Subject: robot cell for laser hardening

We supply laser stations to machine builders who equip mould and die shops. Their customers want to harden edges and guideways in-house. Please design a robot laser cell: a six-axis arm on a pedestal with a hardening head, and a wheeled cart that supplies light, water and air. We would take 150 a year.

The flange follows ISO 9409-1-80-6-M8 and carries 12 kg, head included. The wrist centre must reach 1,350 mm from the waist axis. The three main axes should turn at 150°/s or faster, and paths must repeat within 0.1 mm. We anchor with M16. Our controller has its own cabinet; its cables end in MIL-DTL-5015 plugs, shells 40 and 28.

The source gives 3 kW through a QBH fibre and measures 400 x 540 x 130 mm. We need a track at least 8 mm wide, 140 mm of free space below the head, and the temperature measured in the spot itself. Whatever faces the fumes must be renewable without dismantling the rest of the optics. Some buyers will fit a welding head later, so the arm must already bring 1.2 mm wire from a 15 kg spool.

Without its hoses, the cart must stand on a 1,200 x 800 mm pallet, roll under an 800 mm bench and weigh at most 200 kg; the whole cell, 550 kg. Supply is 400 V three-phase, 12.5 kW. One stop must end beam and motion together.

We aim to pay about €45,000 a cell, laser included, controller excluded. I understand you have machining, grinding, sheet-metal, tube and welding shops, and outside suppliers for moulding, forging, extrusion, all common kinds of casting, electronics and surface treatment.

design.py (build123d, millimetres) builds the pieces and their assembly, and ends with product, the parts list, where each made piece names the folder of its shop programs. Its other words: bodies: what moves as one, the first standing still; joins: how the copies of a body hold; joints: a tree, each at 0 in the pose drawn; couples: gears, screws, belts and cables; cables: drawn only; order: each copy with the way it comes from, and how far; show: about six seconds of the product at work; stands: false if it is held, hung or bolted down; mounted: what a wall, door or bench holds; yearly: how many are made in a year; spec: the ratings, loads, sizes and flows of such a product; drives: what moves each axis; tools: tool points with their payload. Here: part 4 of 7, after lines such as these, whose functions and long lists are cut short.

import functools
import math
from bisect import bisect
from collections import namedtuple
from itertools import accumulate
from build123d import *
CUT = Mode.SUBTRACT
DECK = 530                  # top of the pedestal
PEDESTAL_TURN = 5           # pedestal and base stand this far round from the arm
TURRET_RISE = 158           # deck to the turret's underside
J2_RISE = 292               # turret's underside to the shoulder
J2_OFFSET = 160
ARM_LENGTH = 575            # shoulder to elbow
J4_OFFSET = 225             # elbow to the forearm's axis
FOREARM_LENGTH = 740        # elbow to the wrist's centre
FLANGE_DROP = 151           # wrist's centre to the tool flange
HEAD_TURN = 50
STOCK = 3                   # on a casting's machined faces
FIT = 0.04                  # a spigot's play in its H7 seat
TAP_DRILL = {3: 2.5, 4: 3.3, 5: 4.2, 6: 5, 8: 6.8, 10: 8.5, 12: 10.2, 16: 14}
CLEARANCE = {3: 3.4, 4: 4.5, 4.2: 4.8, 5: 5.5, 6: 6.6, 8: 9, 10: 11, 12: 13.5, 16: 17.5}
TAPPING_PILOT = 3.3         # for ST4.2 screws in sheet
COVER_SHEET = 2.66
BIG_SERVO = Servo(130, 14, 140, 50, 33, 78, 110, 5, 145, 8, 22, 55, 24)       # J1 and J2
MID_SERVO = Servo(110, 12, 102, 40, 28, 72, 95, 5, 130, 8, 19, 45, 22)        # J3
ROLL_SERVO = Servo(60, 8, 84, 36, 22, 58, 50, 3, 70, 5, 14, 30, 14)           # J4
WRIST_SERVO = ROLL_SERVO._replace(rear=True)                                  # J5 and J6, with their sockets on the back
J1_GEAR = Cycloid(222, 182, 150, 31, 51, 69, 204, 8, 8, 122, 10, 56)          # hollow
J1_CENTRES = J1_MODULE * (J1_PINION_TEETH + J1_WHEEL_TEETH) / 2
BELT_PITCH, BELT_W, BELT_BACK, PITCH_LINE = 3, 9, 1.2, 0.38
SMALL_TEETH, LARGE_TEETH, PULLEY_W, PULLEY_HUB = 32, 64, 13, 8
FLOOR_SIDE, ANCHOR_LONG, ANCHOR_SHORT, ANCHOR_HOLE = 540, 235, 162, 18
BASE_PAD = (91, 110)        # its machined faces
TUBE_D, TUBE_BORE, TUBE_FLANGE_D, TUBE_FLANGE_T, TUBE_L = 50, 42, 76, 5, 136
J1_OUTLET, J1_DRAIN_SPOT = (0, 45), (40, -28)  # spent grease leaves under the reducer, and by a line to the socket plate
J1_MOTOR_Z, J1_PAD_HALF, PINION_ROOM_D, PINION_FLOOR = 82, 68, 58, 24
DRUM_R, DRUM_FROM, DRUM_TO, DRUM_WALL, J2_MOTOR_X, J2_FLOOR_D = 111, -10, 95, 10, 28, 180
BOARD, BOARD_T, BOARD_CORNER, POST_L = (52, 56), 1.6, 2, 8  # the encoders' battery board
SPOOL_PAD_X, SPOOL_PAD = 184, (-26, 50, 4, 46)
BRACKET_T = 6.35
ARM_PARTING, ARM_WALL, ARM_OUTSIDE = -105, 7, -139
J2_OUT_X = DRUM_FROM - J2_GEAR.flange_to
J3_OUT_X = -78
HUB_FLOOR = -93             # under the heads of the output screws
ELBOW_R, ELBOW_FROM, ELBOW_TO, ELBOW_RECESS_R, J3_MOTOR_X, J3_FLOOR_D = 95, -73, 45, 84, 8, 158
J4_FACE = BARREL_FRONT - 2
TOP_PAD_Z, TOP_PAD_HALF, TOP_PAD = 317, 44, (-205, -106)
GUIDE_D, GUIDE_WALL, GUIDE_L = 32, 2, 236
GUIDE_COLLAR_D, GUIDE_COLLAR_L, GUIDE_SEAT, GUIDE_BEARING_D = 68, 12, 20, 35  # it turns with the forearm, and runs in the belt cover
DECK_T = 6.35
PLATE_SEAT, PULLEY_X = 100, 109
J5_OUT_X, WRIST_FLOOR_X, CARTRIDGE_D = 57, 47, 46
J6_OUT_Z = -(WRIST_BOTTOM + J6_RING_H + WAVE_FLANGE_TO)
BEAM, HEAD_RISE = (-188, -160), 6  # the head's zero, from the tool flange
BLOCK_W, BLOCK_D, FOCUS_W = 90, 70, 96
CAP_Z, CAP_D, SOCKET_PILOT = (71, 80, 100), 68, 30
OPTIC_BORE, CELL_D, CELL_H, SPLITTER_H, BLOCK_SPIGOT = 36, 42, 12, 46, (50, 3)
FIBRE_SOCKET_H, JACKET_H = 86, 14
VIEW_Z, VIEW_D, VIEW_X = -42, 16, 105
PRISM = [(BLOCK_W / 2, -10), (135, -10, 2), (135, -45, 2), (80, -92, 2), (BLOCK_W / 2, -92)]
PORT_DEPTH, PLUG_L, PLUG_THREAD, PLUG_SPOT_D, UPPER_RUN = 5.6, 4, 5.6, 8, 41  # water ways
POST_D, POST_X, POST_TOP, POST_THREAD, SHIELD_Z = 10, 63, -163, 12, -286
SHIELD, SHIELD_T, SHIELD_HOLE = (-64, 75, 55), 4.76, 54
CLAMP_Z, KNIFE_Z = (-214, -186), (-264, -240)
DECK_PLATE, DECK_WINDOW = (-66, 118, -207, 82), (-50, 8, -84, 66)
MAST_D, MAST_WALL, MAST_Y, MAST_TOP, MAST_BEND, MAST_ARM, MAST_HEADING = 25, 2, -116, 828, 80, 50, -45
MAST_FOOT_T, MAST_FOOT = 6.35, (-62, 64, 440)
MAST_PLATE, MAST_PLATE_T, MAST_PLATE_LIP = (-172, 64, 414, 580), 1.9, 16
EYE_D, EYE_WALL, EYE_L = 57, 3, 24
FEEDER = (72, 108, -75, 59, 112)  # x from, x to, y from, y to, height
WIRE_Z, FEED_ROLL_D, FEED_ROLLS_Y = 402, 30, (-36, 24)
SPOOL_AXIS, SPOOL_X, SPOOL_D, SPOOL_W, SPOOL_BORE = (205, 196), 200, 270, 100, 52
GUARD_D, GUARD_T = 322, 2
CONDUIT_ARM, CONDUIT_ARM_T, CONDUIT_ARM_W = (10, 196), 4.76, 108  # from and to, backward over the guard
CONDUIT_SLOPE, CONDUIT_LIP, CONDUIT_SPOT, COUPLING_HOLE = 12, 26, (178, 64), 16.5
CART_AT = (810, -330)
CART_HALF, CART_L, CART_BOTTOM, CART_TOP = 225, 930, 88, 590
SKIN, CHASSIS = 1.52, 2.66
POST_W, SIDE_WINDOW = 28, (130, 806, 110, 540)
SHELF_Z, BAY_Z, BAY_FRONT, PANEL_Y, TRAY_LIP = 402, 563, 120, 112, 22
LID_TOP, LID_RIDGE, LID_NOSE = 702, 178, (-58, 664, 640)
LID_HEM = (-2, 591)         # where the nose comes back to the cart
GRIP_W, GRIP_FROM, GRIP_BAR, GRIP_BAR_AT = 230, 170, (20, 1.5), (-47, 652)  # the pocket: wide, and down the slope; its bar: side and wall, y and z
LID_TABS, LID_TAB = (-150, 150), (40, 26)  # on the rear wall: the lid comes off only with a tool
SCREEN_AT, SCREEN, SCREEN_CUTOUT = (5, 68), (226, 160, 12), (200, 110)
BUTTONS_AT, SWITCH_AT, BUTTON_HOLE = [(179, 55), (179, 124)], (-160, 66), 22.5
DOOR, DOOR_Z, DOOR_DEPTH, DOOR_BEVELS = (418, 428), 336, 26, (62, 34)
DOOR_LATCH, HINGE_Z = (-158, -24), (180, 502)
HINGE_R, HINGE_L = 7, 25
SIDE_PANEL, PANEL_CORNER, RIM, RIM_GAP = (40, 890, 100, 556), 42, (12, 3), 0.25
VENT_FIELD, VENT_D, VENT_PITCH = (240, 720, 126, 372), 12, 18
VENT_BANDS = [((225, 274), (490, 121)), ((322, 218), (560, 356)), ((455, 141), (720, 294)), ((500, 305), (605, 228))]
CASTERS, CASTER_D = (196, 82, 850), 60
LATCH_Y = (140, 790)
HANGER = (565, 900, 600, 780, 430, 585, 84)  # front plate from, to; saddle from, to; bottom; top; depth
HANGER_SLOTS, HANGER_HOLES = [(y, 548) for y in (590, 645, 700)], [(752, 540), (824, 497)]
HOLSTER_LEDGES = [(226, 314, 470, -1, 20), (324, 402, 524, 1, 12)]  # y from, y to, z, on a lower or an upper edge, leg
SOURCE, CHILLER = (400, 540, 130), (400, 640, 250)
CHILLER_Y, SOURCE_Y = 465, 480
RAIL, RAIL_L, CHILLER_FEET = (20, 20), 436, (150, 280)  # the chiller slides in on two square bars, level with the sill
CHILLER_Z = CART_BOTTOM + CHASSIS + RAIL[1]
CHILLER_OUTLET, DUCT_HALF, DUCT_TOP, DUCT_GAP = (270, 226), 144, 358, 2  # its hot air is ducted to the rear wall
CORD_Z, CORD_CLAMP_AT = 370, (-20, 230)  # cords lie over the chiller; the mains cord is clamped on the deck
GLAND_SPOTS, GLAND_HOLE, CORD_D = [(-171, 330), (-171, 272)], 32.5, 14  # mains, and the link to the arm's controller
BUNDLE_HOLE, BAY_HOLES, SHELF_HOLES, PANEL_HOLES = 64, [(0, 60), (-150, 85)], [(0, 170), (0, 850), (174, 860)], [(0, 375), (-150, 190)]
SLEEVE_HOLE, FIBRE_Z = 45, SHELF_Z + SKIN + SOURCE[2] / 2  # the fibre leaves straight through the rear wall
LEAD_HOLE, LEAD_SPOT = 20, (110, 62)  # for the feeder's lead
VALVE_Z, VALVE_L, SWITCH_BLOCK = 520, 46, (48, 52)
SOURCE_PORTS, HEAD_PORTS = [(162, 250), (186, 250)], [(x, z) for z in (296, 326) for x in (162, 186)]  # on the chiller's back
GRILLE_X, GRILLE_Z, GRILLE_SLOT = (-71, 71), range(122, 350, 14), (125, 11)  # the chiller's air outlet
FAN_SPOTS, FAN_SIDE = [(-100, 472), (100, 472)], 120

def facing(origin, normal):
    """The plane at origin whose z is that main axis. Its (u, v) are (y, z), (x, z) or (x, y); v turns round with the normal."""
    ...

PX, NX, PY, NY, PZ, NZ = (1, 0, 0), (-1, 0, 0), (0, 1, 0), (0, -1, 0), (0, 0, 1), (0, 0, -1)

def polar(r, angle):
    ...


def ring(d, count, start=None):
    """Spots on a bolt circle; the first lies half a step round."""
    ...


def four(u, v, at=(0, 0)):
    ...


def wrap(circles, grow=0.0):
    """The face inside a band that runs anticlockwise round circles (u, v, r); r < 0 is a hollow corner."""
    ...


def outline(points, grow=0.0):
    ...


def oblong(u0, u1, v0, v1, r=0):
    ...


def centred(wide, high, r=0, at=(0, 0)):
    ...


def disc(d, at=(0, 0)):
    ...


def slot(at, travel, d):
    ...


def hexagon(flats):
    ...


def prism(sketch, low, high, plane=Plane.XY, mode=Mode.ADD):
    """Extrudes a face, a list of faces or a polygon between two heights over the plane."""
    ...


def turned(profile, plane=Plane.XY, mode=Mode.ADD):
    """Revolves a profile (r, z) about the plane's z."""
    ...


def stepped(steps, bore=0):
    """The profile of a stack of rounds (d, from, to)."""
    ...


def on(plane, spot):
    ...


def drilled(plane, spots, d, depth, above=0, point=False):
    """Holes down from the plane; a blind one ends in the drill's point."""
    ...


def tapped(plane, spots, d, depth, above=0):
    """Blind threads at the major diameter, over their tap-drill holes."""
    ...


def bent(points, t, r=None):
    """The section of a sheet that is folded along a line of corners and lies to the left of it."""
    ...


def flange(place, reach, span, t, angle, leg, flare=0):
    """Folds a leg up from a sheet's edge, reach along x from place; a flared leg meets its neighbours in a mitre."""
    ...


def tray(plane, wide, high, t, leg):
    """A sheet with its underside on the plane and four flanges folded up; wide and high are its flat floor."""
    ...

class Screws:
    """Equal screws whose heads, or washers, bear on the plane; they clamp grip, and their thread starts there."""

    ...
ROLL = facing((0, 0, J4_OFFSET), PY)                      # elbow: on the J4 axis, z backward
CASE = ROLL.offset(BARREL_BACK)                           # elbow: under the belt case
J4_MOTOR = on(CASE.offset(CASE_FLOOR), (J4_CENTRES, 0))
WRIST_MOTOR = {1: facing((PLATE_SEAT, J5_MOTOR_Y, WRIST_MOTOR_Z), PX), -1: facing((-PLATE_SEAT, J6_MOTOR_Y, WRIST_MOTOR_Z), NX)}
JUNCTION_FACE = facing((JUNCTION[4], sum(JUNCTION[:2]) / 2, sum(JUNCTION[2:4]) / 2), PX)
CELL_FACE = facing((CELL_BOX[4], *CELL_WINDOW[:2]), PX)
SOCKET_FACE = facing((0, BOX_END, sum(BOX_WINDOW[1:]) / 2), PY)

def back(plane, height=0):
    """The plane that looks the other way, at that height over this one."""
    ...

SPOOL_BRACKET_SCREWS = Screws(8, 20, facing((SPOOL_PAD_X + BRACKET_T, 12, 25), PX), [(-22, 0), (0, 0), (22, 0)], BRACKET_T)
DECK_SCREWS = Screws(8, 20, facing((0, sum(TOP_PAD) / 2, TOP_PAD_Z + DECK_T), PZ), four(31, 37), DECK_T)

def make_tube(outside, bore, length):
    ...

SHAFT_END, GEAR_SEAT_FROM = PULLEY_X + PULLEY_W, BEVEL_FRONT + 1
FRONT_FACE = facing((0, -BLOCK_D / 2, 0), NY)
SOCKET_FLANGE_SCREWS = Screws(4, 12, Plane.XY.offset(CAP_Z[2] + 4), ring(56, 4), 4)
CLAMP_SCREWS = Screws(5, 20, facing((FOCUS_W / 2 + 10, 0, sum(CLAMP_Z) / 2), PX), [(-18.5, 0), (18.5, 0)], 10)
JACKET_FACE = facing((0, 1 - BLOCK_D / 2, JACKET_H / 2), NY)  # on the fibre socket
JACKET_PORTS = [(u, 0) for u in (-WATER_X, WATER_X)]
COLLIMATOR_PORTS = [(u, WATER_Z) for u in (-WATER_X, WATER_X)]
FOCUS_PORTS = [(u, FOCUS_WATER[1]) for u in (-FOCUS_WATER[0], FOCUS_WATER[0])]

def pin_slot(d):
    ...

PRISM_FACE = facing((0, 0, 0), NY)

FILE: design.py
def make_fold_mirror():
    with BuildPart() as rod:
        turned(stepped([(VIEW_D - 0.1, 0, 18)]))
        prism([(-10, 0), (10, 20), (-10, 20)], -10, 10, PRISM_FACE, CUT)
        pin_slot(VIEW_D)
    return rod.part


def make_lens_cell(clocked=False):
    with BuildPart() as cell:
        turned([(0, 3), (OPTIC_BORE / 2 - 1, 4.5), (OPTIC_BORE / 2 - 1, 0), (CELL_D / 2 - 0.03, 0), (CELL_D / 2 - 0.03, CELL_H), (OPTIC_BORE / 2 - 1, CELL_H),
                (OPTIC_BORE / 2 - 1, 7.5), (0, 9)])
        if clocked:
            pin_slot(CELL_D)
    return cell.part


def make_beam_splitter():
    with BuildPart() as cell:
        turned(stepped([(CELL_D - 0.06, 0, SPLITTER_H)], OPTIC_BORE - 2))
        prism([(-17.5, 6), (-17.5, 9), (17.5, 44), (17.5, 41)], -8, 8, PRISM_FACE)
        drilled(facing((CELL_D / 2, 0, 25), PX), [(0, 0)], VIEW_D, 6)
        pin_slot(CELL_D)
    return cell.part


def make_fibre_socket():
    with BuildPart() as socket:
        turned([(9, -8), ((SOCKET_PILOT - FIT) / 2, -8), ((SOCKET_PILOT - FIT) / 2, 0), (32, 0), (32, 4), (19, 4), (19, 12), (23, 12, 1), (23, 62, 2), (18, 66),
                (17, FIBRE_SOCKET_H, 3), (0, FIBRE_SOCKET_H), (0, 60), (9, 60)])
        prism([(-16, -9), (-16, -25), (-20, -25), (-20, JACKET_FACE.origin.Y, 1), (20, JACKET_FACE.origin.Y, 1), (20, -25), (16, -25), (16, -9)], 0, JACKET_H)
        # The water jacket round the fibre's end
        turned(stepped([(31, 5, 9)], 23), mode=CUT)
        prism([wrap([(u, -28, 1.7), (0.6 * u, -11, 1.7)]) for u, _ in JACKET_PORTS], 5, 9, mode=CUT)
        tapped(JACKET_FACE, JACKET_PORTS, 5, PORT_DEPTH)
        drilled(Plane.XY.offset(4), SOCKET_FLANGE_SCREWS.spots, CLEARANCE[4], 4)
    return socket.part


def make_fitting():
    """A push-in elbow, M5, for 6 tube; its branch points along +y."""
    with BuildPart() as fitting:
        turned([(1.2, -4), (2.5, -4), (2.5, 0), (5.5, 0), (5.5, 15, 2), (0, 15), (0, 9), (1.2, 9)])
        prism(disc(9.5, (0, -9)), 0, 13, facing((0, 0, 0), PY))
        prism(disc(2.4, (0, -8)), 0, 13, facing((0, 0, 0), PY), CUT)
    return fitting.part


POST_PROFILE = [(0, SHIELD_Z), (POST_D / 2 - 0.02, SHIELD_Z), (POST_D / 2 - 0.02, POST_TOP - 1), (POST_D / 2 - 1, POST_TOP), (0, POST_TOP)]
CLAMP = [(FOCUS_W / 2, -24, 1), (FOCUS_W / 2 + 10, -24, 1), (FOCUS_W / 2 + 10, -10, 4.2), (POST_X + 12, -10, 2), (POST_X + 12, 10, 2), (FOCUS_W / 2 + 10, 10, 4.2),
         (FOCUS_W / 2 + 10, 24, 1), (FOCUS_W / 2, 24, 1)]
KNIFE = [(40, -20, 1), (POST_X - 9, -20, 2), (POST_X + 12, -10, 2), (POST_X + 12, 10, 2), (POST_X - 9, 20, 2), (40, 20, 1)]
POST_SCREWS = [facing((POST_X + 12, 0, sum(z) / 2), PX) for z in (CLAMP_Z, KNIFE_Z)]
KNIFE_PORT, KNIFE_FACE = facing((48, 20, sum(KNIFE_Z) / 2), PY), facing((KNIFE[0][0], 0, sum(KNIFE_Z) / 2), NX)
KNIFE_JETS, JET_D, AIR_RUN = [(y, 0) for y in range(-12, 13, 6)], 1.5, 34


def make_shield_post():
    with BuildPart() as post:
        turned(POST_PROFILE)
        tapped(back(Plane.XY, SHIELD_Z), [(0, 0)], 5, POST_THREAD)
    return post.part


def make_post_clamp():
    with BuildPart() as clamp:
        prism(CLAMP, *CLAMP_Z)
        prism(disc(POST_D, (POST_X, 0)), *CLAMP_Z, mode=CUT)
        drilled(POST_SCREWS[0], [(0, 0)], 5, 12)
        CLAMP_SCREWS.clear()
    return clamp.part


def make_air_knife():
    with BuildPart() as knife:
        prism(KNIFE, *KNIFE_Z)
        prism(disc(POST_D, (POST_X, 0)), *KNIFE_Z, mode=CUT)
        drilled(POST_SCREWS[1], [(0, 0)], 5, 12)
        tapped(KNIFE_PORT, [(0, 0)], 5, PORT_DEPTH)
        drilled(KNIFE_PORT, [(0, 0)], TAP_DRILL[5], AIR_RUN, point=True)
        drilled(KNIFE_FACE, KNIFE_JETS, JET_D, KNIFE_PORT.origin.X - KNIFE[0][0])
    return knife.part


def make_shield():
    with BuildPart() as shield:
        prism(oblong(*SHIELD[:2], -SHIELD[2], SHIELD[2], 4), 0, SHIELD_T)
        prism([disc(SHIELD_HOLE), disc(CLEARANCE[5], (POST_X, 0))], 0, SHIELD_T, mode=CUT)
    return shield.part


# ======================================================================== Mast and wire feeder, in the elbow's frame
DECK_TOP = TOP_PAD_Z + DECK_T
FOOT_Y = MAST_Y - MAST_D / 2 - MAST_FOOT_T
MAST_WAY = Vector(*polar(1, MAST_HEADING), 0)
FEEDER_SCREWS = Screws(6, 16, back(Plane.XY, TOP_PAD_Z), [(x, -y) for x in (FEEDER[0] + 8, FEEDER[1] - 8) for y in (FEEDER[2] + 30, FEEDER[3] - 14)], DECK_T)
GEARBOX_SCREWS = Screws(5, 25, Plane.YZ.offset(FEEDER[1] - 20), [(-30, WIRE_Z - 45), (34, WIRE_Z - 45), (-6, WIRE_Z)], FEEDER[1] - FEEDER[0] - 20)
MAST_PLATE_SCREWS = Screws(4, 8, facing((0, FOOT_Y - MAST_PLATE_T, 0), NY), [(x, MAST_PLATE[2] + 10) for x in (-36, -16, 4)], MAST_PLATE_T, "ISO7380")
MAST_END = Vector(0, MAST_Y, MAST_TOP) + MAST_WAY * (MAST_BEND + MAST_ARM)
EYE = Plane(origin=MAST_END - MAST_WAY * (EYE_L + 6) + MAST_WAY.cross(Vector(PZ)) * ((MAST_D + EYE_D) / 2), x_dir=PZ, z_dir=MAST_WAY)


def make_mast_deck():
    with BuildPart() as deck:
        prism(oblong(*DECK_PLATE, 8), TOP_PAD_Z, DECK_TOP)
        DECK_SCREWS.clear()
        FEEDER_SCREWS.clear()
        prism(oblong(*DECK_WINDOW, 10), TOP_PAD_Z, DECK_TOP, mode=CUT)
        prism(disc(12, (0, MAST_Y)), TOP_PAD_Z, DECK_TOP, mode=CUT)  # vents the mast
    return deck.part


def make_mast_foot():
    left, right, top = MAST_FOOT
    with BuildPart() as foot:
        prism([(left, DECK_TOP), (right, DECK_TOP), (right, top, 4), (20, top, 10), (20, MAST_PLATE[3] - 12, 6), (-20, MAST_PLATE[3] - 12, 6), (-20, top, 10),
               (left, top, 4)], -FOOT_Y - MAST_FOOT_T, -FOOT_Y, PRISM_FACE)
        MAST_PLATE_SCREWS.tap(through=MAST_FOOT_T)
    return foot.part


def make_mast_plate():
    left, right, low, high = MAST_PLATE
    front = FOOT_Y - MAST_PLATE_T
    with BuildPart() as plate:
        prism(bent([(left, front + MAST_PLATE_LIP), (left, front), (right + 6, front), (right + 6, front + MAST_PLATE_LIP)], MAST_PLATE_T), low, high)
        MAST_PLATE_SCREWS.clear()
    return plate.part


def make_mast():
    foot, knee = Vector(0, MAST_Y, DECK_TOP), Vector(0, MAST_Y, MAST_TOP - MAST_BEND)
    with BuildPart() as mast:
        with BuildLine() as path:
            Line(foot, knee)
            TangentArc(knee, MAST_END - MAST_WAY * MAST_ARM, tangent=PZ)
            Line(MAST_END - MAST_WAY * MAST_ARM, MAST_END)
        with BuildSketch(Plane(origin=foot)):
            Circle(MAST_D / 2)
            Circle(MAST_D / 2 - MAST_WALL, mode=CUT)
        sweep(path=path.line)
    return mast.part


def make_mast_plug():
    with BuildPart() as cap:
        turned([(0, -12), (MAST_D / 2 - MAST_WALL - 1, -12), (MAST_D / 2 - MAST_WALL + 0.02, -10), (MAST_D / 2 - MAST_WALL + 0.02, 0), (MAST_D / 2, 0),
                (MAST_D / 2, 3, 1.5), (0, 3)])
    return cap.part


def make_mast_eye():
    return make_tube(EYE_D, EYE_D - 2 * EYE_WALL, EYE_L)


ROLL_SPOTS = [(y, WIRE_Z + side * (FEED_ROLL_D / 2 + 0.5)) for y in FEED_ROLLS_Y for side in (-1, 1)]


def make_feeder_block():
    """The rolls are drawn fast to the block"""
    x0, x1, y0, y1, high = FEEDER
    wire = facing(((x0 + x1) / 2 + 8, 0, WIRE_Z), PY)
    with BuildPart() as block:
        prism(oblong(y0, y1, DECK_TOP, DECK_TOP + high, 5), x0, x1, Plane.YZ)
        prism(oblong(y0 + 9, y1 - 9, DECK_TOP + 22, DECK_TOP + high - 3, 10), x1 - 20, x1, Plane.YZ, CUT)
        prism(disc(26, (sum(FEED_ROLLS_Y) / 2, WIRE_Z - 34)), x1 - 20, x1 - 2, Plane.YZ)
        for spot in ROLL_SPOTS:
            turned([(0, 0), (FEED_ROLL_D / 2, 0), (FEED_ROLL_D / 2, 8.8), (FEED_ROLL_D / 2 - 1, 10), (FEED_ROLL_D / 2, 11.2), (FEED_ROLL_D / 2, 16), (9, 16), (9, 24, 2),
                    (0, 24)], facing((x1 - 20, *spot), PX))
        turned(stepped([(12, y0 - 16, y0), (8, y0, y0 + 20)]), wire)
        turned(stepped([(8, y1 - 16, y1), (14, y1, y1 + 22)]), wire)
        turned(stepped([(8, 0, 10), (18, 10, 54)]), facing((x1 - 10, y1 - 2, DECK_TOP + high - 1), PZ))
        drilled(back(Plane.XY, DECK_TOP), FEEDER_SCREWS.spots, 6, 12)
        GEARBOX_SCREWS.clear()
    return block.part


def make_feeder_motor():
    with BuildPart() as motor:
        prism(oblong(-42, 52, DECK_TOP + 14, DECK_TOP + 88, 16), 18, FEEDER[0], Plane.YZ)
        turned([(0, 80), (26, 80), (26, 96), (30, 96), (30, 186), (31, 186), (31, 194, 3), (0, 194)], facing((40, 22, DECK_TOP), PZ))
        GEARBOX_SCREWS.tap(through=12)
    return motor.part


# ======================================================================== Wire spool: z along its axis from the bracket's outer face
SPOOL_BRACKET = [(-14, 20, 12), (40, 20, 12), (*SPOOL_AXIS, 34), (120, 168, 40), (40, 130, 30)]
SPOOL_FROM = SPOOL_X - SPOOL_PAD_X - BRACKET_T
HUB_THREAD, SPINDLE_THREAD = (SPOOL_FROM + SPOOL_W, SPOOL_FROM + SPOOL_W + 14), 22
# The conduit arm's leg lies on the bracket's inner face: u runs backward along the arm's top, v up to it.
CONDUIT_LEG = Plane(origin=(SPOOL_PAD_X - CONDUIT_ARM_T, *SPOOL_AXIS), x_dir=(0, *polar(1, -CONDUIT_SLOPE)), z_dir=PX)
CONDUIT_RISE = GUARD_D / 2 + 2 + CONDUIT_ARM_T
CONDUIT_TOP = Plane(origin=CONDUIT_LEG.from_local_coords((0, CONDUIT_RISE, 0)), x_dir=CONDUIT_LEG.x_dir, z_dir=-CONDUIT_LEG.y_dir)  # v outward, z down
CONDUIT_SEAT = on(CONDUIT_TOP, CONDUIT_SPOT)


def make_spool_bracket():
    with BuildPart() as bracket:
        prism(wrap(SPOOL_BRACKET), SPOOL_PAD_X, SPOOL_PAD_X + BRACKET_T, Plane.YZ)
        prism(disc(CLEARANCE[12], SPOOL_AXIS), SPOOL_PAD_X, SPOOL_PAD_X + BRACKET_T, Plane.YZ, CUT)
        SPOOL_BRACKET_SCREWS.clear()
    return bracket.part


def make_conduit_arm():
    """Holds the wire conduit's first end against the feeder's pull."""
    (start, end), t = CONDUIT_ARM, CONDUIT_ARM_T
    top, under = on(CONDUIT_TOP, ((start + end) / 2, 2 * t + CONDUIT_ARM_W / 2)), CONDUIT_RISE - 2 * t
    with BuildPart() as arm:
        prism(centred(end - start, CONDUIT_ARM_W), 0, t, top)
        flange(top.location, (end - start) / 2, CONDUIT_ARM_W, t, 90, CONDUIT_LIP)
        flange(top.location * Rot(0, 0, -90), CONDUIT_ARM_W / 2, end - start, t, 90, 10)
        prism([(-42, -28, 20), (34, -28, 20), (86, under - 26, 20), (end, under - 22, 4), (end, under), (start, under), (start, under - 30, 10)], 0, t, CONDUIT_LEG)
        prism(disc(CLEARANCE[12]), 0, t, CONDUIT_LEG, CUT)
        prism(disc(COUPLING_HOLE), 0, t, CONDUIT_SEAT, CUT)
    return arm.part


def make_conduit_coupling():
    """It stands on z = 0, with its thread through the arm."""
    with BuildPart() as coupling:
        turned([(3, -CONDUIT_ARM_T - 9), (8, -CONDUIT_ARM_T - 9), (8, 0), (11, 0), (11, 6), (7, 6), (7, 20), (1, 20), (1, -CONDUIT_ARM_T - 5)])
    return coupling.part


def make_spool_spindle():
    with BuildPart() as spindle:
        turned(stepped([(12, -BRACKET_T - SPINDLE_THREAD, GUARD_T), (44, GUARD_T, SPOOL_FROM - 5), (20, SPOOL_FROM - 5, SPOOL_FROM + 80),
                        (30, SPOOL_FROM + 80, SPOOL_FROM + 92)]))
    return spindle.part


def make_spool_hub():
    with BuildPart() as hub:
        turned(stepped([(96, SPOOL_FROM - 5, SPOOL_FROM), (SPOOL_BORE - 1, SPOOL_FROM, HUB_THREAD[0]), (48, *HUB_THREAD)]))
        turned(stepped([(20.1, 0, SPOOL_FROM + 80), (34, SPOOL_FROM + 80, HUB_THREAD[1])]), mode=CUT)
        prism(disc(9, (44.5, 0)), SPOOL_FROM, SPOOL_FROM + 12)
    return hub.part


def make_spool_nut():
    with BuildPart() as nut:
        turned([(24, 0), (38, 0), (38, 4), (35, 5), (34, 20, 3), (0, 22), (0, 16), (24, 16)])
        prism([disc(20, spot) for spot in ring(80, 6)], 6, 24, mode=CUT)
    return nut.part


def make_spool():
    """ISO 544 D270, with a ribbed outer flange."""
    r = SPOOL_D / 2
    with BuildPart() as spool:
        turned([(SPOOL_BORE / 2, 0), (r, 0), (r, 6), (75, 6), (75, SPOOL_W - 8), (r, SPOOL_W - 8), (r, SPOOL_W), (r - 3, SPOOL_W), (r - 3, SPOOL_W - 5.5),
                (77, SPOOL_W - 5.5), (77, SPOOL_W), (73, SPOOL_W), (73, SPOOL_W - 14),
                (40, SPOOL_W - 14), (40, SPOOL_W), (SPOOL_BORE / 2, SPOOL_W)])
        prism([Rot(0, 0, 15 * k) * outline(oblong(76, r - 2, -1.2, 1.2)) for k in range(24)], SPOOL_W - 6, SPOOL_W - 0.5)
        prism(disc(11, (44.5, 0)), 0, 16, mode=CUT)
    return spool.part


def make_wire_coil():
    return make_tube(SPOOL_D - 14, 150, SPOOL_W - 14)


def make_spool_guard():
    """A clear cup, cut away at the back where the wire leaves; u is backward, v up."""
    r, deep = GUARD_D / 2, SPOOL_FROM + SPOOL_W + 18
    with BuildPart() as guard:
        turned([(6.5, 0), (r, 0, 8), (r, deep), (r - GUARD_T, deep), (r - GUARD_T, GUARD_T, 6), (6.5, GUARD_T)])
        prism([(0, 0), polar(260, -68), (260, 0), polar(260, 32)], 14, deep, mode=CUT)
        prism([(0, 0), polar(260, 102), (-260, 0), polar(260, 256)], 72, deep, mode=CUT)
    return guard.part


# ======================================================================== Laser cart
INNER = CART_HALF - SKIN
LID_SLOPE = math.degrees(math.atan2(LID_TOP - LID_NOSE[1], LID_RIDGE - LID_NOSE[0]))
DESK = Plane(origin=(0, LID_RIDGE, LID_TOP), x_dir=NX, z_dir=(0, *polar(1, 90 + LID_SLOPE)))  # u to the left, v down the slope
LID_LINE = [(CART_L, CART_TOP), (CART_L, LID_TOP), (LID_RIDGE, LID_TOP), LID_NOSE[:2], (LID_NOSE[0], LID_NOSE[2]), LID_HEM]
GRIP_EDGE = DESK.from_local_coords((0, GRIP_FROM, 0))
GRIP_DOWN = Vector(0, *LID_HEM) - GRIP_EDGE
GRIP_BACK = Plane(origin=GRIP_EDGE, x_dir=PX, z_dir=GRIP_DOWN)  # the pocket's back wall runs down its z; v points forward
PANEL_OUT = CART_HALF + RIM[0] + SKIN
PANEL_FACE = facing((0, PANEL_Y, 0), NY)
REAR_FACE = facing((0, CART_L + SKIN, 0), PY)               # v points down
CASTER_SPOTS = [(side * CASTERS[0], y) for side in (1, -1) for y in CASTERS[1:]]
Module = namedtuple("Module", "x z wide high deep")
MODULES = {"Breaker": Module(-140, 470, 54, 84, 70), "Contactor": Module(-50, 470, 56, 84, 88), "Power supply": Module(50, 470, 64, 110, 90),
           "Safety relay": Module(140, 470, 24, 100, 92),
           "Laser control": Module(70, 280, 170, 110, 36), "Terminal strip": Module(-110, 290, 110, 48, 44), "Link terminal": Module(177, 280, 36, 60, 44)}


def on_desk(spot):
    return -spot[0], spot[1]


def side_face(side, x):
    return facing((side * x, 0, 0), (side, 0, 0))


def side_screws(side, length, x, spots, grip):
    return Screws(4.2, length, side_face(side, x), [(y, side * z) for y, z in spots], grip, "TAPPING")


PANEL_SPOTS = [(y, z) for y in (SIDE_PANEL[0] + 9, SIDE_PANEL[1] - 9) for z in (170, 330, 486)]
LATCH_SPOTS = [[(y + u, z) for y in LATCH_Y for u in (-26, 26)] for z in (CART_TOP - 24, CART_TOP + 16)]
HOLSTER_SPOTS, HANGER_SPOTS = [(124, 506), (312, 504)], [(y, z) for y in (HANGER[2] + 20, HANGER[3] - 20) for z in (HANGER[4] + 22, HANGER[4] + 42)]
PANEL_SCREWS = {side: side_screws(side, 19, PANEL_OUT, PANEL_SPOTS, RIM[0] + SKIN) for side in (1, -1)}
LATCH_SCREWS = {side: side_screws(side, 9.5, CART_HALF + 2, LATCH_SPOTS[0] + LATCH_SPOTS[1], 2) for side in (1, -1)}
HOLSTER_SCREWS = side_screws(1, 9.5, PANEL_OUT + CHASSIS, HOLSTER_SPOTS, CHASSIS)
HANGER_SCREWS = Screws(5, 25, back(Plane.YZ, CART_HALF), [(y, -z) for y, z in HANGER_SPOTS], RIM[0] + SKIN + CHASSIS, "ISO7380")
HANGER_BAR_Z = (SIDE_PANEL[2] + RIM[1] + 1, SIDE_PANEL[3] - RIM[1] - 1)
HANGER_BAR_FACE, HANGER_BAR_HOLES = facing((RIM[0] / 2, 0, 0), PX), [(0, z - HANGER_BAR_Z[0]) for _, z in HANGER_SPOTS[:2]]
MODULE_SCREWS = Screws(4.2, 9.5, PANEL_FACE.offset(3), [(m.x, m.z + v * (m.high / 2 + 7)) for m in MODULES.values() for v in (1, -1)], 3, "TAPPING")
HINGE_SPOTS = [(15, z - v) for z in HINGE_Z for v in (6.5, 16.5)]
HINGE_SCREWS = side_screws(1, 9.5, CART_HALF + 3, HINGE_SPOTS, 3)
CHILLER_SCREWS = Screws(6, 35, back(Plane.XY, CART_BOTTOM), four(*CHILLER_FEET, (0, -CHILLER_Y)), CHASSIS + RAIL[1])
RAIL_FACE, RAIL_HOLES = facing((0, RAIL[1] / 2, RAIL_L / 2), PY), [(0, v * CHILLER_FEET[0]) for v in (-1, 1)]
LID_SCREWS = Screws(4.2, 9.5, REAR_FACE, [(u, -CART_TOP - LID_TAB[1] / 2 - 2) for u in LID_TABS], SKIN, "TAPPING")
CORD_CLAMP_SCREWS = Screws(4.2, 9.5, Plane.XY.offset(BAY_Z + SKIN + 3), [(CORD_CLAMP_AT[0] + u, CORD_CLAMP_AT[1]) for u in (-16, 16)], 3, "TAPPING")
SOURCE_SCREWS = Screws(6, 12, back(Plane.XY, SHELF_Z), four(150, 230, (0, -SOURCE_Y)), SKIN)
FAN_SCREWS = Screws(4, 12, REAR_FACE, [s for u, z in FAN_SPOTS for s in four(52.5, 52.5, (u, -z))], SKIN, "ISO7380")
SCREEN_SCREWS = Screws(4, 10, back(DESK, -SKIN), four(SCREEN[0] / 2 - 6, SCREEN[1] / 2 - 30, (-SCREEN_AT[0], -SCREEN_AT[1])), SKIN)

def cart_tray(z, t, y0, y1, way=PZ):
    """A tray between the side frames; its flanges lie against them."""
    tray(facing((0, (y0 + y1) / 2, z), way), 2 * (INNER - 2 * t), y1 - y0 - 4 * t, t, TRAY_LIP - 2 * t)


def make_cart_floor():
    with BuildPart() as floor:
        cart_tray(CART_BOTTOM, CHASSIS, SKIN, CART_L - SKIN)
        prism([disc(CLEARANCE[12], spot) for spot in CASTER_SPOTS], CART_BOTTOM, CART_BOTTOM + CHASSIS, mode=CUT)
        prism(disc(LEAD_HOLE, LEAD_SPOT), CART_BOTTOM, CART_BOTTOM + CHASSIS, mode=CUT)
        CHILLER_SCREWS.clear()
    return floor.part


def make_chiller_rail():
    """It lies along z, with +y up."""
    with BuildPart() as rail:
        prism(centred(*RAIL), 0, RAIL_L)
        drilled(RAIL_FACE, RAIL_HOLES, CLEARANCE[CHILLER_SCREWS.d], RAIL[1])
    return rail.part


DUCT_L = CART_L - CHILLER_Y - CHILLER[1] / 2 - DUCT_GAP


def make_air_duct():
    """Half of the hood between chiller and rear wall that keeps the hot air from the intakes; y from its middle. A notch clears the floor's lip"""
    floor, notch = CART_BOTTOM + CHASSIS, SKIN + 2 * CHASSIS + 1
    with BuildPart() as duct:
        prism(bent([(DUCT_HALF, floor), (DUCT_HALF, DUCT_TOP), (RIM_GAP, DUCT_TOP)], SKIN), -DUCT_L / 2, DUCT_L / 2, PRISM_FACE)
        prism([outline(centred(2 * notch, 2 * (TRAY_LIP + 1), at=(end * DUCT_L / 2, CART_BOTTOM))) for end in (-1, 1)], 0, CART_HALF, Plane.YZ, CUT)
    return duct.part


def make_cord_clamp():
    """A saddle; the cord runs along y."""
    with BuildPart() as clamp:
        prism(centred(44, 12, 3), 0, 3)
        prism(centred(CORD_D + 6, 12), 3, CORD_D + 3)
        prism(wrap([(0, 0, CORD_D / 2), (0, CORD_D / 2 - 0.5, CORD_D / 2)]), -7, 7, PRISM_FACE, CUT)
        drilled(Plane.XY.offset(3), [(u - CORD_CLAMP_AT[0], 0) for u, _ in CORD_CLAMP_SCREWS.spots], CLEARANCE[4.2], 3)
    return clamp.part


def make_cart_shelf():
    with BuildPart() as shelf:
        cart_tray(SHELF_Z + SKIN, SKIN, BAY_FRONT, CART_L - SKIN, NZ)
        prism([disc(BUNDLE_HOLE, spot) for spot in SHELF_HOLES], SHELF_Z, SHELF_Z + SKIN, mode=CUT)
        SOURCE_SCREWS.clear()
    return shelf.part


def make_cart_deck():
    with BuildPart() as deck:
        cart_tray(BAY_Z, SKIN, SKIN, CART_L - SKIN)
        prism([disc(BUNDLE_HOLE, spot) for spot in BAY_HOLES], BAY_Z, BAY_Z + SKIN, mode=CUT)
        prism([outline(centred(20, 110, at=(side * (INNER - 8), y))) for side in (1, -1) for y in LATCH_Y], BAY_Z - 1, CART_TOP, mode=CUT)
        CORD_CLAMP_SCREWS.tap(through=SKIN)
    return deck.part


def make_side_frame():
    """The right one; the left is the same turned end for end, and its hinge holes stay empty."""
    mirrored = lambda spots: sorted({(y, z) for u, z in spots for y in (u, CART_L - u)})
    with BuildPart() as frame:
        prism(bent([(CART_HALF - POST_W, 0), (CART_HALF, 0), (CART_HALF, CART_L), (CART_HALF - POST_W, CART_L)], SKIN), CART_BOTTOM, CART_TOP)
        prism([outline(oblong(*SIDE_WINDOW, 12))] + [disc(TAPPING_PILOT, spot) for spot in mirrored(PANEL_SPOTS + LATCH_SPOTS[0]) + HINGE_SPOTS], INNER, CART_HALF,
              Plane.YZ, CUT)
    return frame.part


def make_rear_wall():
    grille = [slot((u, -z), *GRILLE_SLOT) for u in GRILLE_X for z in GRILLE_Z]
    grille += [slot((u, v - z), 2 * math.sqrt(52 ** 2 - v * v) - 8, 8) for u, z in FAN_SPOTS for v in range(-42, 43, 14)]
    with BuildPart() as wall:
        prism(oblong(3 - CART_HALF, CART_HALF - 3, -CART_TOP, -CART_BOTTOM, 2), -SKIN, 0, REAR_FACE)
        prism([outline(centred(LID_TAB[0], 2 * LID_TAB[1], 6, (u, -CART_TOP))) for u in LID_TABS], -SKIN, 0, REAR_FACE)
        LID_SCREWS.clear()
        prism(grille + [disc(GLAND_HOLE, (u, -z)) for u, z in GLAND_SPOTS], -SKIN, 0, REAR_FACE, CUT)
        prism([disc(SLEEVE_HOLE, (0, -FIBRE_Z)), disc(COUPLING_HOLE, (0, -VALVE_Z))], -SKIN, 0, REAR_FACE, CUT)
        FAN_SCREWS.clear()
    return wall.part


def make_electric_panel():
    with BuildPart() as panel:
        prism(bent([(INNER, PANEL_Y - 26), (INNER, PANEL_Y + SKIN), (-INNER, PANEL_Y + SKIN), (-INNER, PANEL_Y - 26)], SKIN), 130, BAY_Z - 8)
        MODULE_SCREWS.tap(through=SKIN)
        prism([disc(BUNDLE_HOLE, spot) for spot in PANEL_HOLES], -SKIN, 0, PANEL_FACE, CUT)
    return panel.part


def make_module(module):
    """A panel-mounted unit with an ear above and below; z stands out from the panel."""
    with BuildPart() as unit:
        prism(centred(module.wide, module.high, 2), 0, 0.7 * module.deep)
        prism(centred(module.wide - 2, 0.55 * module.high, 2), 0, module.deep)
        prism(centred(14, module.high + 28, 3), 0, 3)
        drilled(Plane.XY.offset(3), [(0, v * (module.high / 2 + 7)) for v in (1, -1)], CLEARANCE[4.2], 3)
    return unit.part


def make_lid_top():
    with BuildPart() as top:
        prism(bent(LID_LINE, SKIN), -INNER, INNER, Plane.YZ)
        prism(oblong(-GRIP_W / 2, GRIP_W / 2, GRIP_FROM, 2 * GRIP_FROM), -120, 1, DESK, CUT)
        openings = [outline(centred(*SCREEN_CUTOUT, 3, on_desk(SCREEN_AT)))]
        prism(openings + [disc(BUTTON_HOLE, on_desk(spot)) for spot in (*BUTTONS_AT, SWITCH_AT)], -SKIN - 0.1, 0.1, DESK, CUT)
        SCREEN_SCREWS.clear()
        LID_SCREWS.tap(through=SKIN)
    return top.part


def make_grip_liner():
    """Back wall and cheeks of the grip's pocket; they shut the lid's wiring room."""
    half, folds = GRIP_W / 2, [GRIP_BACK.from_local_coords((0, 2 * SKIN, down)) for down in (1, GRIP_DOWN.length)]
    cheek = [(folds[0].Y, folds[0].Z), (*LID_NOSE[:2], 3), (LID_NOSE[0], LID_NOSE[2], 3), (folds[1].Y, folds[1].Z)]
    with BuildPart() as liner:
        prism(bent([(-half, 2 * SKIN), (-half, 0), (half, 0), (half, 2 * SKIN)], SKIN), 1, GRIP_DOWN.length, GRIP_BACK)
        for x in (-half, half - SKIN):
            prism(cheek, x, x + SKIN, Plane.YZ)
    return liner.part


def make_grip_bar():
    side, wall = GRIP_BAR
    with BuildPart() as bar:
        prism(centred(side, side, 2 * wall), 0, GRIP_W - 2 * SKIN)
        prism(outline(centred(side, side, 2 * wall), -wall), 0, GRIP_W - 2 * SKIN, mode=CUT)
    return bar.part


def make_lid_side():
    with BuildPart() as side:
        prism([(*p, 2) for p in LID_LINE[:-1]] + [(LID_HEM[0] + 1, CART_TOP)], 0, SKIN, Plane.YZ)
        prism([disc(TAPPING_PILOT, spot) for spot in LATCH_SPOTS[1]], 0, SKIN, Plane.YZ, CUT)
    return side.part


def make_lid_latch():
    """In the side's plane: u along the cart, v up from the seam. Latch and keeper part when the lid comes off; they are one solid here"""
    with BuildPart() as latch:
        prism(oblong(-38, 38, -31, 23, 3), 0, 2)
        prism(oblong(-16, 16, -22, 20, 4), 2, 9)
        prism(disc(10, (2, 7)), -19, 19, Plane.YZ)
        drilled(Plane.XY.offset(2), [(u, v) for u in (-26, 26) for v in (-24, 16)], CLEARANCE[4.2], 2)
    return latch.part


def vent_spots():
    y0, y1, z0, z1 = VENT_FIELD
    across = VENT_PITCH * math.cos(math.radians(30))
    spots = [(y0 + i * across, z0 + (j + i % 2 / 2) * VENT_PITCH) for i in range(int((y1 - y0) / across) + 1) for j in range(int((z1 - z0) / VENT_PITCH) + 1)]
    bands = [Edge.make_line(a, b) for a, b in VENT_BANDS]
    return [s for s in spots if s[1] <= z1 and all(band.distance_to(s) > across / 2 for band in bands)]


@functools.cache
def make_side_panel():
    holes = [disc(VENT_D, spot) for spot in vent_spots()] + [disc(CLEARANCE[4.2], spot) for spot in PANEL_SPOTS] + [disc(TAPPING_PILOT, spot) for spot in HOLSTER_SPOTS]
    holes += [disc(CLEARANCE[HANGER_SCREWS.d], spot) for spot in HANGER_SPOTS]
    with BuildPart() as panel:
        prism(Face(outline(oblong(*SIDE_PANEL, PANEL_CORNER)).outer_wire(), [hole.outer_wire() for hole in holes]), 0, SKIN, Plane.YZ)
    return panel.part


def make_panel_rim():
    """Half of the flat-bar frame that stands the panel off the cart's side; u from the panel's middle."""
    half, high, r = (SIDE_PANEL[1] - SIDE_PANEL[0]) / 2, (SIDE_PANEL[3] - SIDE_PANEL[2]) / 2, PANEL_CORNER - RIM[1]
    with BuildPart() as rim:
        prism(bent([(RIM_GAP, -high), (half, -high), (half, high), (RIM_GAP, high)], RIM[1], r), 0, RIM[0])
    return rim.part


def make_door():
    """Its face is z = 0, and its bevels run back along +z."""
    with BuildPart() as door:
        prism(centred(*DOOR), 0, SKIN)
        runs = [DOOR_DEPTH / math.tan(math.radians(angle)) for angle in DOOR_BEVELS]
        for k, turn in enumerate((0, 90, 180, 270)):
            angle = DOOR_BEVELS[k % 2]
            flange(Rot(0, 0, turn), DOOR[k % 2] / 2, DOOR[1 - k % 2], SKIN, angle, DOOR_DEPTH / math.sin(math.radians(angle)) - 2, runs[1 - k % 2] - 3)
        prism(centred(24, 84, 3, (DOOR_LATCH[0], -DOOR_LATCH[1])), 0, SKIN, mode=CUT)
    return door.part


DOOR_FACE = facing((0, -DOOR_DEPTH - 1.5, DOOR_Z), PY)
LATCH_FACE, LATCH_PIVOT = on(DOOR_FACE, (DOOR_LATCH[0], -DOOR_LATCH[1])), (0, -24)
CAM_FROM = DOOR_DEPTH + 1.5 + SKIN + 0.2
HINGE_AT = Vector(DOOR[0] / 2, DOOR_FACE.origin.Y + 2 * SKIN) + Vector(*polar(2 * SKIN + HINGE_R, DOOR_BEVELS[0] - 90)) + Vector(*polar(20, DOOR_BEVELS[0]))


def make_latch_housing():
    with BuildPart() as housing:
        prism(centred(32, 94, 6), -4, 0)
        prism(centred(23.6, 83.6, 3), 0, 16)
        prism([outline(centred(24.8, 6, at=(0, v))) for v in (-30, 30)], SKIN, 5)
        prism(disc(10.1, LATCH_PIVOT), -4, 16, mode=CUT)
    return housing.part


def make_latch_handle():
    with BuildPart() as handle:
        prism(wrap([(*LATCH_PIVOT, 8), (0, 30, 7)]), -9, -4.1)
        turned(stepped([(10, -5, 16.1), (16, 16.1, CAM_FROM)]), on(Plane.XY, LATCH_PIVOT))
        prism(centred(8, 8, 1, LATCH_PIVOT), CAM_FROM, CAM_FROM + 2.8)
        drilled(Plane.XY.offset(CAM_FROM + 3), [LATCH_PIVOT], 5, 12)
    return handle.part


def make_latch_cam():
    """Turns in behind the side frame."""
    with BuildPart() as cam:
        prism(wrap([(*LATCH_PIVOT, 9), (-48, LATCH_PIVOT[1], 7)]), CAM_FROM, CAM_FROM + 3)
        prism(centred(8.05, 8.05, 1, LATCH_PIVOT), CAM_FROM, CAM_FROM + 3, mode=CUT)
    return cam.part


def make_hinge_pin():
    """The cart's half of a hinge, with its leaf."""
    with BuildPart() as hinge:
        turned([(0, -HINGE_L), (HINGE_R - 0.5, -HINGE_L, 3), (HINGE_R - 0.5, 0), (3.5, 0), (3.5, 16), (0, 16)])
        prism(oblong(CART_HALF - HINGE_AT.X, CART_HALF - HINGE_AT.X + 3, 0, 34), 3 - HINGE_L, -0.5)
        drilled(facing((CART_HALF - HINGE_AT.X + 3, -HINGE_AT.Y, -HINGE_Z[0]), PX), HINGE_SPOTS[:2], CLEARANCE[4.2], 3)
    return hinge.part


def make_hinge_barrel():
    with BuildPart() as hinge:
        turned([(3.55, 0), (HINGE_R, 0), (HINGE_R, HINGE_L, 3), (0, HINGE_L), (0, 17), (3.55, 17)])
    return hinge.part


def make_holster():
    (low_from, low_to, low, _, _), (top_from, top_to, top, _, _) = HOLSTER_LEDGES
    plate = [(60, 404, 3), (116, 380, 3), (150, 448, 12), (low_from - 4, low), (low_to + 4, low), (low_to + 4, 452, 3), (412, 448, 6), (top_to, top), (top_from, top),
             (top_from - 6, 515, 4), (112, 518, 10)]
    with BuildPart() as holster:
        prism(plate, PANEL_OUT, PANEL_OUT + CHASSIS, Plane.YZ)
        for y0, y1, z, edge, leg in HOLSTER_LEDGES:
            flange(Plane(origin=(PANEL_OUT, (y0 + y1) / 2, z), x_dir=(0, 0, edge), z_dir=PX).location, 0, y1 - y0, CHASSIS, 90, leg)
        HOLSTER_SCREWS.clear()
    return holster.part


def make_hanger():
    y0, y1, s0, s1, low, high, deep = HANGER
    with BuildPart() as hanger:
        prism(bent([(PANEL_OUT, low + 52), (PANEL_OUT, low), (PANEL_OUT + deep, low), (PANEL_OUT + deep, high)], CHASSIS), -s1, -s0, facing((0, 0, 0), NY))
        prism(oblong(y0, y1, low + 16, high, 8), PANEL_OUT + deep - CHASSIS, PANEL_OUT + deep, Plane.YZ)
        slots = [wrap([(y, z - 14, 6), (y, z + 14, 6)]) for y, z in HANGER_SLOTS]
        prism(slots + [disc(CLEARANCE[6], spot) for spot in HANGER_HOLES], PANEL_OUT + deep - CHASSIS, PANEL_OUT + deep, Plane.YZ, CUT)
        HANGER_SCREWS.clear()
    return hanger.part


def make_hanger_bar():
    """Leads the hanger's moment past the thin panel into the side frame"""
    with BuildPart() as bar:
        prism(centred(RIM[0], RIM[0]), 0, HANGER_BAR_Z[1] - HANGER_BAR_Z[0])
        drilled(HANGER_BAR_FACE, HANGER_BAR_HOLES, CLEARANCE[HANGER_SCREWS.d], RIM[0])
    return bar.part


def make_caster():
    """A swivel caster with its brake on; its stem starts at z = 0. Wheel and fork are one solid"""
    axle = (-16, CASTER_D / 2 - CART_BOTTOM)
    with BuildPart() as caster:
        turned(stepped([(46, -18, -6), (30, -6, 0), (12, 0, 20)]))
        for low in (-19, 16):
            prism(wrap([(*axle, 12), (16, -22, 6), (-16, -22, 6)]), low, low + 3, Plane.YZ)
        prism(disc(10, axle), -21, 21, Plane.YZ)
        turned([(0, -13), (CASTER_D / 2, -13, 4), (CASTER_D / 2, 13, 4), (0, 13)], facing((0, *axle), PX))
        prism([(14, -26), (50, -42), (74, -40), (74, -37), (50, -39), (14, -22)], -17, 17, Plane.YZ)
    return caster.part


def boxed_unit(size, screws, at):
    prism(centred(*size[:2], 4), 0, size[2])
    drilled(back(Plane.XY), [(u, v + at) for u, v in screws.spots], screws.d, 14)


def make_laser_source():
    with BuildPart() as source:
        boxed_unit(SOURCE, SOURCE_SCREWS, SOURCE_Y)
        front, rear = facing((0, -SOURCE[1] / 2, SOURCE[2] / 2), NY), facing((0, SOURCE[1] / 2, SOURCE[2] / 2), PY)
        prism(centred(140, 14, 4), 0, 26, front)
        prism(centred(112, 16), 0, 16, front, CUT)
        prism([disc(30), disc(18, (100, 20)), disc(18, (140, 20))], 0, 14, rear)
    return source.part


def make_chiller():
    with BuildPart() as chiller:
        boxed_unit(CHILLER, CHILLER_SCREWS, CHILLER_Y)
        for side in (1, -1):
            prism([outline(centred(14, 220, at=(u, 0))) for u in range(-220, 221, 22)], -4, 0, facing((side * CHILLER[0] / 2, 0, CHILLER[2] / 2), (side, 0, 0)), CUT)
        prism(centred(*CHILLER_OUTLET, 10), -12, 0, facing((0, CHILLER[1] / 2, CHILLER[2] / 2), PY), CUT)
        # Filler, level glass, drain and a grip, behind the right panel
        service = facing((CHILLER[0] / 2, 0, 0), PX)
        prism([disc(40, (275, 210)), disc(16, (275, 30))], 0, 12, service)
        prism(centred(14, 110, 6, (275, 115)), 0, 3, service)
        prism(centred(30, 110, 10, (-275, 125)), -25, 0, service, CUT)
        prism([disc(d, (x, -z)) for d, ports in ((18, SOURCE_PORTS), (11, HEAD_PORTS)) for x, z in ports], 0, 10, facing((0, CHILLER[1] / 2, -CHILLER_Z), PY))
    return chiller.part


def make_fan():
    """The blades are drawn fast to the frame"""
    with BuildPart() as fan:
        prism(centred(FAN_SIDE, FAN_SIDE, 6), -25, 0)
        turned(stepped([(114, -25, 0)], 44), mode=CUT)
        prism([Rot(0, 0, 72 * k) * outline([(20, -6), (58, -16), (58, 10), (20, 6)]) for k in range(5)], -14, -11)
        drilled(Plane.XY, four(52.5, 52.5), 4, 25)
    return fan.part


def make_screen():
    with BuildPart() as screen:
        prism(centred(*SCREEN[:2], 4), 0, SCREEN[2])
        prism(centred(SCREEN[0] - 44, SCREEN[1] - 44), SCREEN[2] - 1, SCREEN[2], mode=CUT)
        prism(centred(SCREEN_CUTOUT[0] - 1, SCREEN_CUTOUT[1] - 1, 3), -30, 0)
        drilled(back(Plane.XY), four(SCREEN[0] / 2 - 6, SCREEN[1] / 2 - 30), 4, 10)
    return screen.part


def make_button():
    with BuildPart() as button:
        turned([(0, -40), (10, -40), (10, -18), (11, -18), (11, 0), (15, 0), (15, 14, 2), (12, 14), (12, 12), (0, 13)])
    return button.part


def make_main_switch():
    """Its neck comes up through the desk."""
    with BuildPart() as switch:
        prism(centred(SWITCH_BLOCK[0], SWITCH_BLOCK[0], 3), -SKIN - SWITCH_BLOCK[1], -SKIN)
        prism(disc(22), -SKIN, 12)
    return switch.part


def make_switch_plate():
    with BuildPart() as plate:
        prism(centred(66, 66, 5), 0, 6)
        prism(disc(60), 0, 16)
        prism(disc(22), 0, 14, mode=CUT)
        prism(disc(12), 14, 16, mode=CUT)
    return plate.part


def make_switch_knob():
    """A collar under the plate's rim keeps it on."""
    with BuildPart() as knob:
        turned([(0, 12.5), (8, 12.5), (8, 14), (5.95, 14), (5.95, 16), (28, 16), (28, 28, 2), (24, 28), (24, 21), (0, 21)])
        prism(centred(54, 9, 3), 20, 32)
    return knob.part


def make_ring_nut(thread):
    with BuildPart() as nut:
        prism(hexagon(thread + 7), 0, 6)
        prism(disc(thread), 0, 6, mode=CUT)
    return nut.part


def make_air_valve():
    """Its inlet goes out through the wall at z = 0."""
    with BuildPart() as valve:
        prism(centred(30, 30, 3), 8 - VALVE_L, 0)
        turned(stepped([(11, -VALVE_L, 8 - VALVE_L), (16, 8 - VALVE_L, 16)]))
    return valve.part


def make_gland():
    with BuildPart() as gland:
        turned([(CORD_D / 2, -12), (16, -12), (16, 0), (19, 0), (19, 22), (15, 32), (CORD_D / 2, 32)])
    return gland.part


# ======================================================================== Frames, in the pose as drawn
PEDESTAL = Rot(0, 0, PEDESTAL_TURN)
BASE = Pos(0, 0, DECK) * PEDESTAL
TURRET = Pos(0, 0, DECK + TURRET_RISE)
ARM = TURRET * Pos(0, -J2_OFFSET, J2_RISE)
ELBOW = ARM * Pos(0, 0, ARM_LENGTH)
WRIST = ELBOW * Pos(0, -FOREARM_LENGTH, J4_OFFSET)
TOOL = WRIST * Pos(0, 0, -FLANGE_DROP) * Rot(0, 0, HEAD_TURN)
HEAD = TOOL * Pos(*BEAM, HEAD_RISE)
CART = Pos(*CART_AT)


def at(frame, plane, height=0, turn=0):
    return frame * plane.offset(height).location * Rot(0, 0, turn)


def up(height):
    return Pos(0, 0, height)


SOCKETS = at(BASE, SOCKET_FACE)
CELLS = at(TURRET, CELL_FACE)
BATTERY = at(CELLS, back(Plane.XY, COVER_SHEET - POST_L))
JUNCTION_BOX = at(ELBOW, JUNCTION_FACE)
HUB_COVERS = [at(frame, back(Plane.YZ, ARM_OUTSIDE)) for frame in (ARM, ELBOW)]
J1_UNIT, J2_UNIT, J3_UNIT = TURRET * up(-J1_GEAR.flange_to), at(ARM, Plane.YZ, J2_OUT_X), at(ELBOW, Plane.YZ, J3_OUT_X)
J4_UNIT, J5_UNIT, J6_UNIT = at(ELBOW, ROLL, J4_FACE), at(WRIST, Plane.YZ, J5_OUT_X), WRIST * up(J6_OUT_Z)
BELT_CASE, TRUNNION, J6_SHAFT = at(ELBOW, CASE), at(WRIST, back(Plane.YZ)), at(WRIST, back(Plane.XY))
J4_INPUT = at(ELBOW, CASE, turn=-90)  # its set screws look along the belt case
MOTORS = [(BIG_SERVO, at(TURRET, facing((0, J1_CENTRES, J1_MOTOR_Z), NZ))), (BIG_SERVO, at(ARM, back(Plane.YZ, J2_MOTOR_X), turn=-90)),
          (MID_SERVO, at(ELBOW, back(Plane.YZ, J3_MOTOR_X), turn=180)),
          (ROLL_SERVO, at(ELBOW, J4_MOTOR)), (WRIST_SERVO, at(WRIST, WRIST_MOTOR[1])), (WRIST_SERVO, at(WRIST, WRIST_MOTOR[-1]))]
M1, M2, M3, M4, M5, M6 = (frame for _, frame in MOTORS)
J2_REACH, J3_REACH = J2_MOTOR_X - J2_OUT_X - 8, J3_MOTOR_X - J3_OUT_X - 8
PULLEY_SEAT, BELT_FROM = PULLEY_X - PLATE_SEAT, (PULLEY_W - BELT_W) / 2
MOTOR_PULLEYS, WRIST_PULLEYS = [frame * up(PULLEY_SEAT) for frame in (M4, M5, M6)], [at(WRIST, back(Plane.YZ, SHAFT_END)), at(WRIST, Plane.YZ, -SHAFT_END)]
SMALL_HUB, LARGE_HUB, HUB_SCREW_Z = 24, 58, PULLEY_W + PULLEY_HUB / 2
SPOOL = at(TURRET, facing((SPOOL_PAD_X + BRACKET_T, *SPOOL_AXIS), PX))
FITTINGS = [at(HEAD, on(FRONT_FACE, spot)) for spot in COLLIMATOR_PORTS + FOCUS_PORTS] + [at(HEAD, KNIFE_PORT, turn=-90)]
FITTINGS += [at(HEAD * up(CAP_Z[2]), on(JACKET_FACE, spot)) for spot in JACKET_PORTS]
PYROMETER = HEAD * Pos(VIEW_X, 0, PRISM[0][1])
ANCHOR = PEDESTAL * Pos(ANCHOR_SHORT, -ANCHOR_LONG)
RIM_CENTRE = (sum(SIDE_PANEL[:2]) / 2, sum(SIDE_PANEL[2:]) / 2)
DESK_FITTINGS = [at(CART, on(DESK, on_desk(spot))) for spot in (*BUTTONS_AT, SWITCH_AT)]
GLANDS = [at(CART, on(REAR_FACE, (u, -z))) for u, z in GLAND_SPOTS]
SOURCE_AT, CHILLER_AT = CART * Pos(0, SOURCE_Y, SHELF_Z + SKIN), CART * Pos(0, CHILLER_Y, CHILLER_Z)
CORD_CLAMP = CART * Pos(*CORD_CLAMP_AT, BAY_Z + SKIN)
MODULES_AT = {name: at(CART, on(PANEL_FACE, (m.x, m.z))) for name, m in MODULES.items()}
HINGES = [CART * Pos(HINGE_AT.X, HINGE_AT.Y, z) for z in HINGE_Z]
GUIDE_TUBE, COUPLING = BASE * up(BASE_PAD[0] - TUBE_FLANGE_T), at(TURRET, back(CONDUIT_SEAT))
CABLE_TUBE = J4_UNIT * up(-GUIDE_SEAT)
TUBE_ENDS = [CABLE_TUBE * up(GUIDE_L), at(CABLE_TUBE, back(Plane.XY))]
# The grease lines of J1, J2 and J3: the elbow under each reducer, and the bulkhead on the outside with the sheet that it sits in
GREASE_ELBOWS = [at(BASE, on(back(Plane.XY, BASE_PAD[0]), (J1_OUTLET[0], -J1_OUTLET[1])), turn=180)] + [at(frame, back(Plane.YZ, HUB_FLOOR - STOCK), turn=-90) for frame in (ARM, ELBOW)]
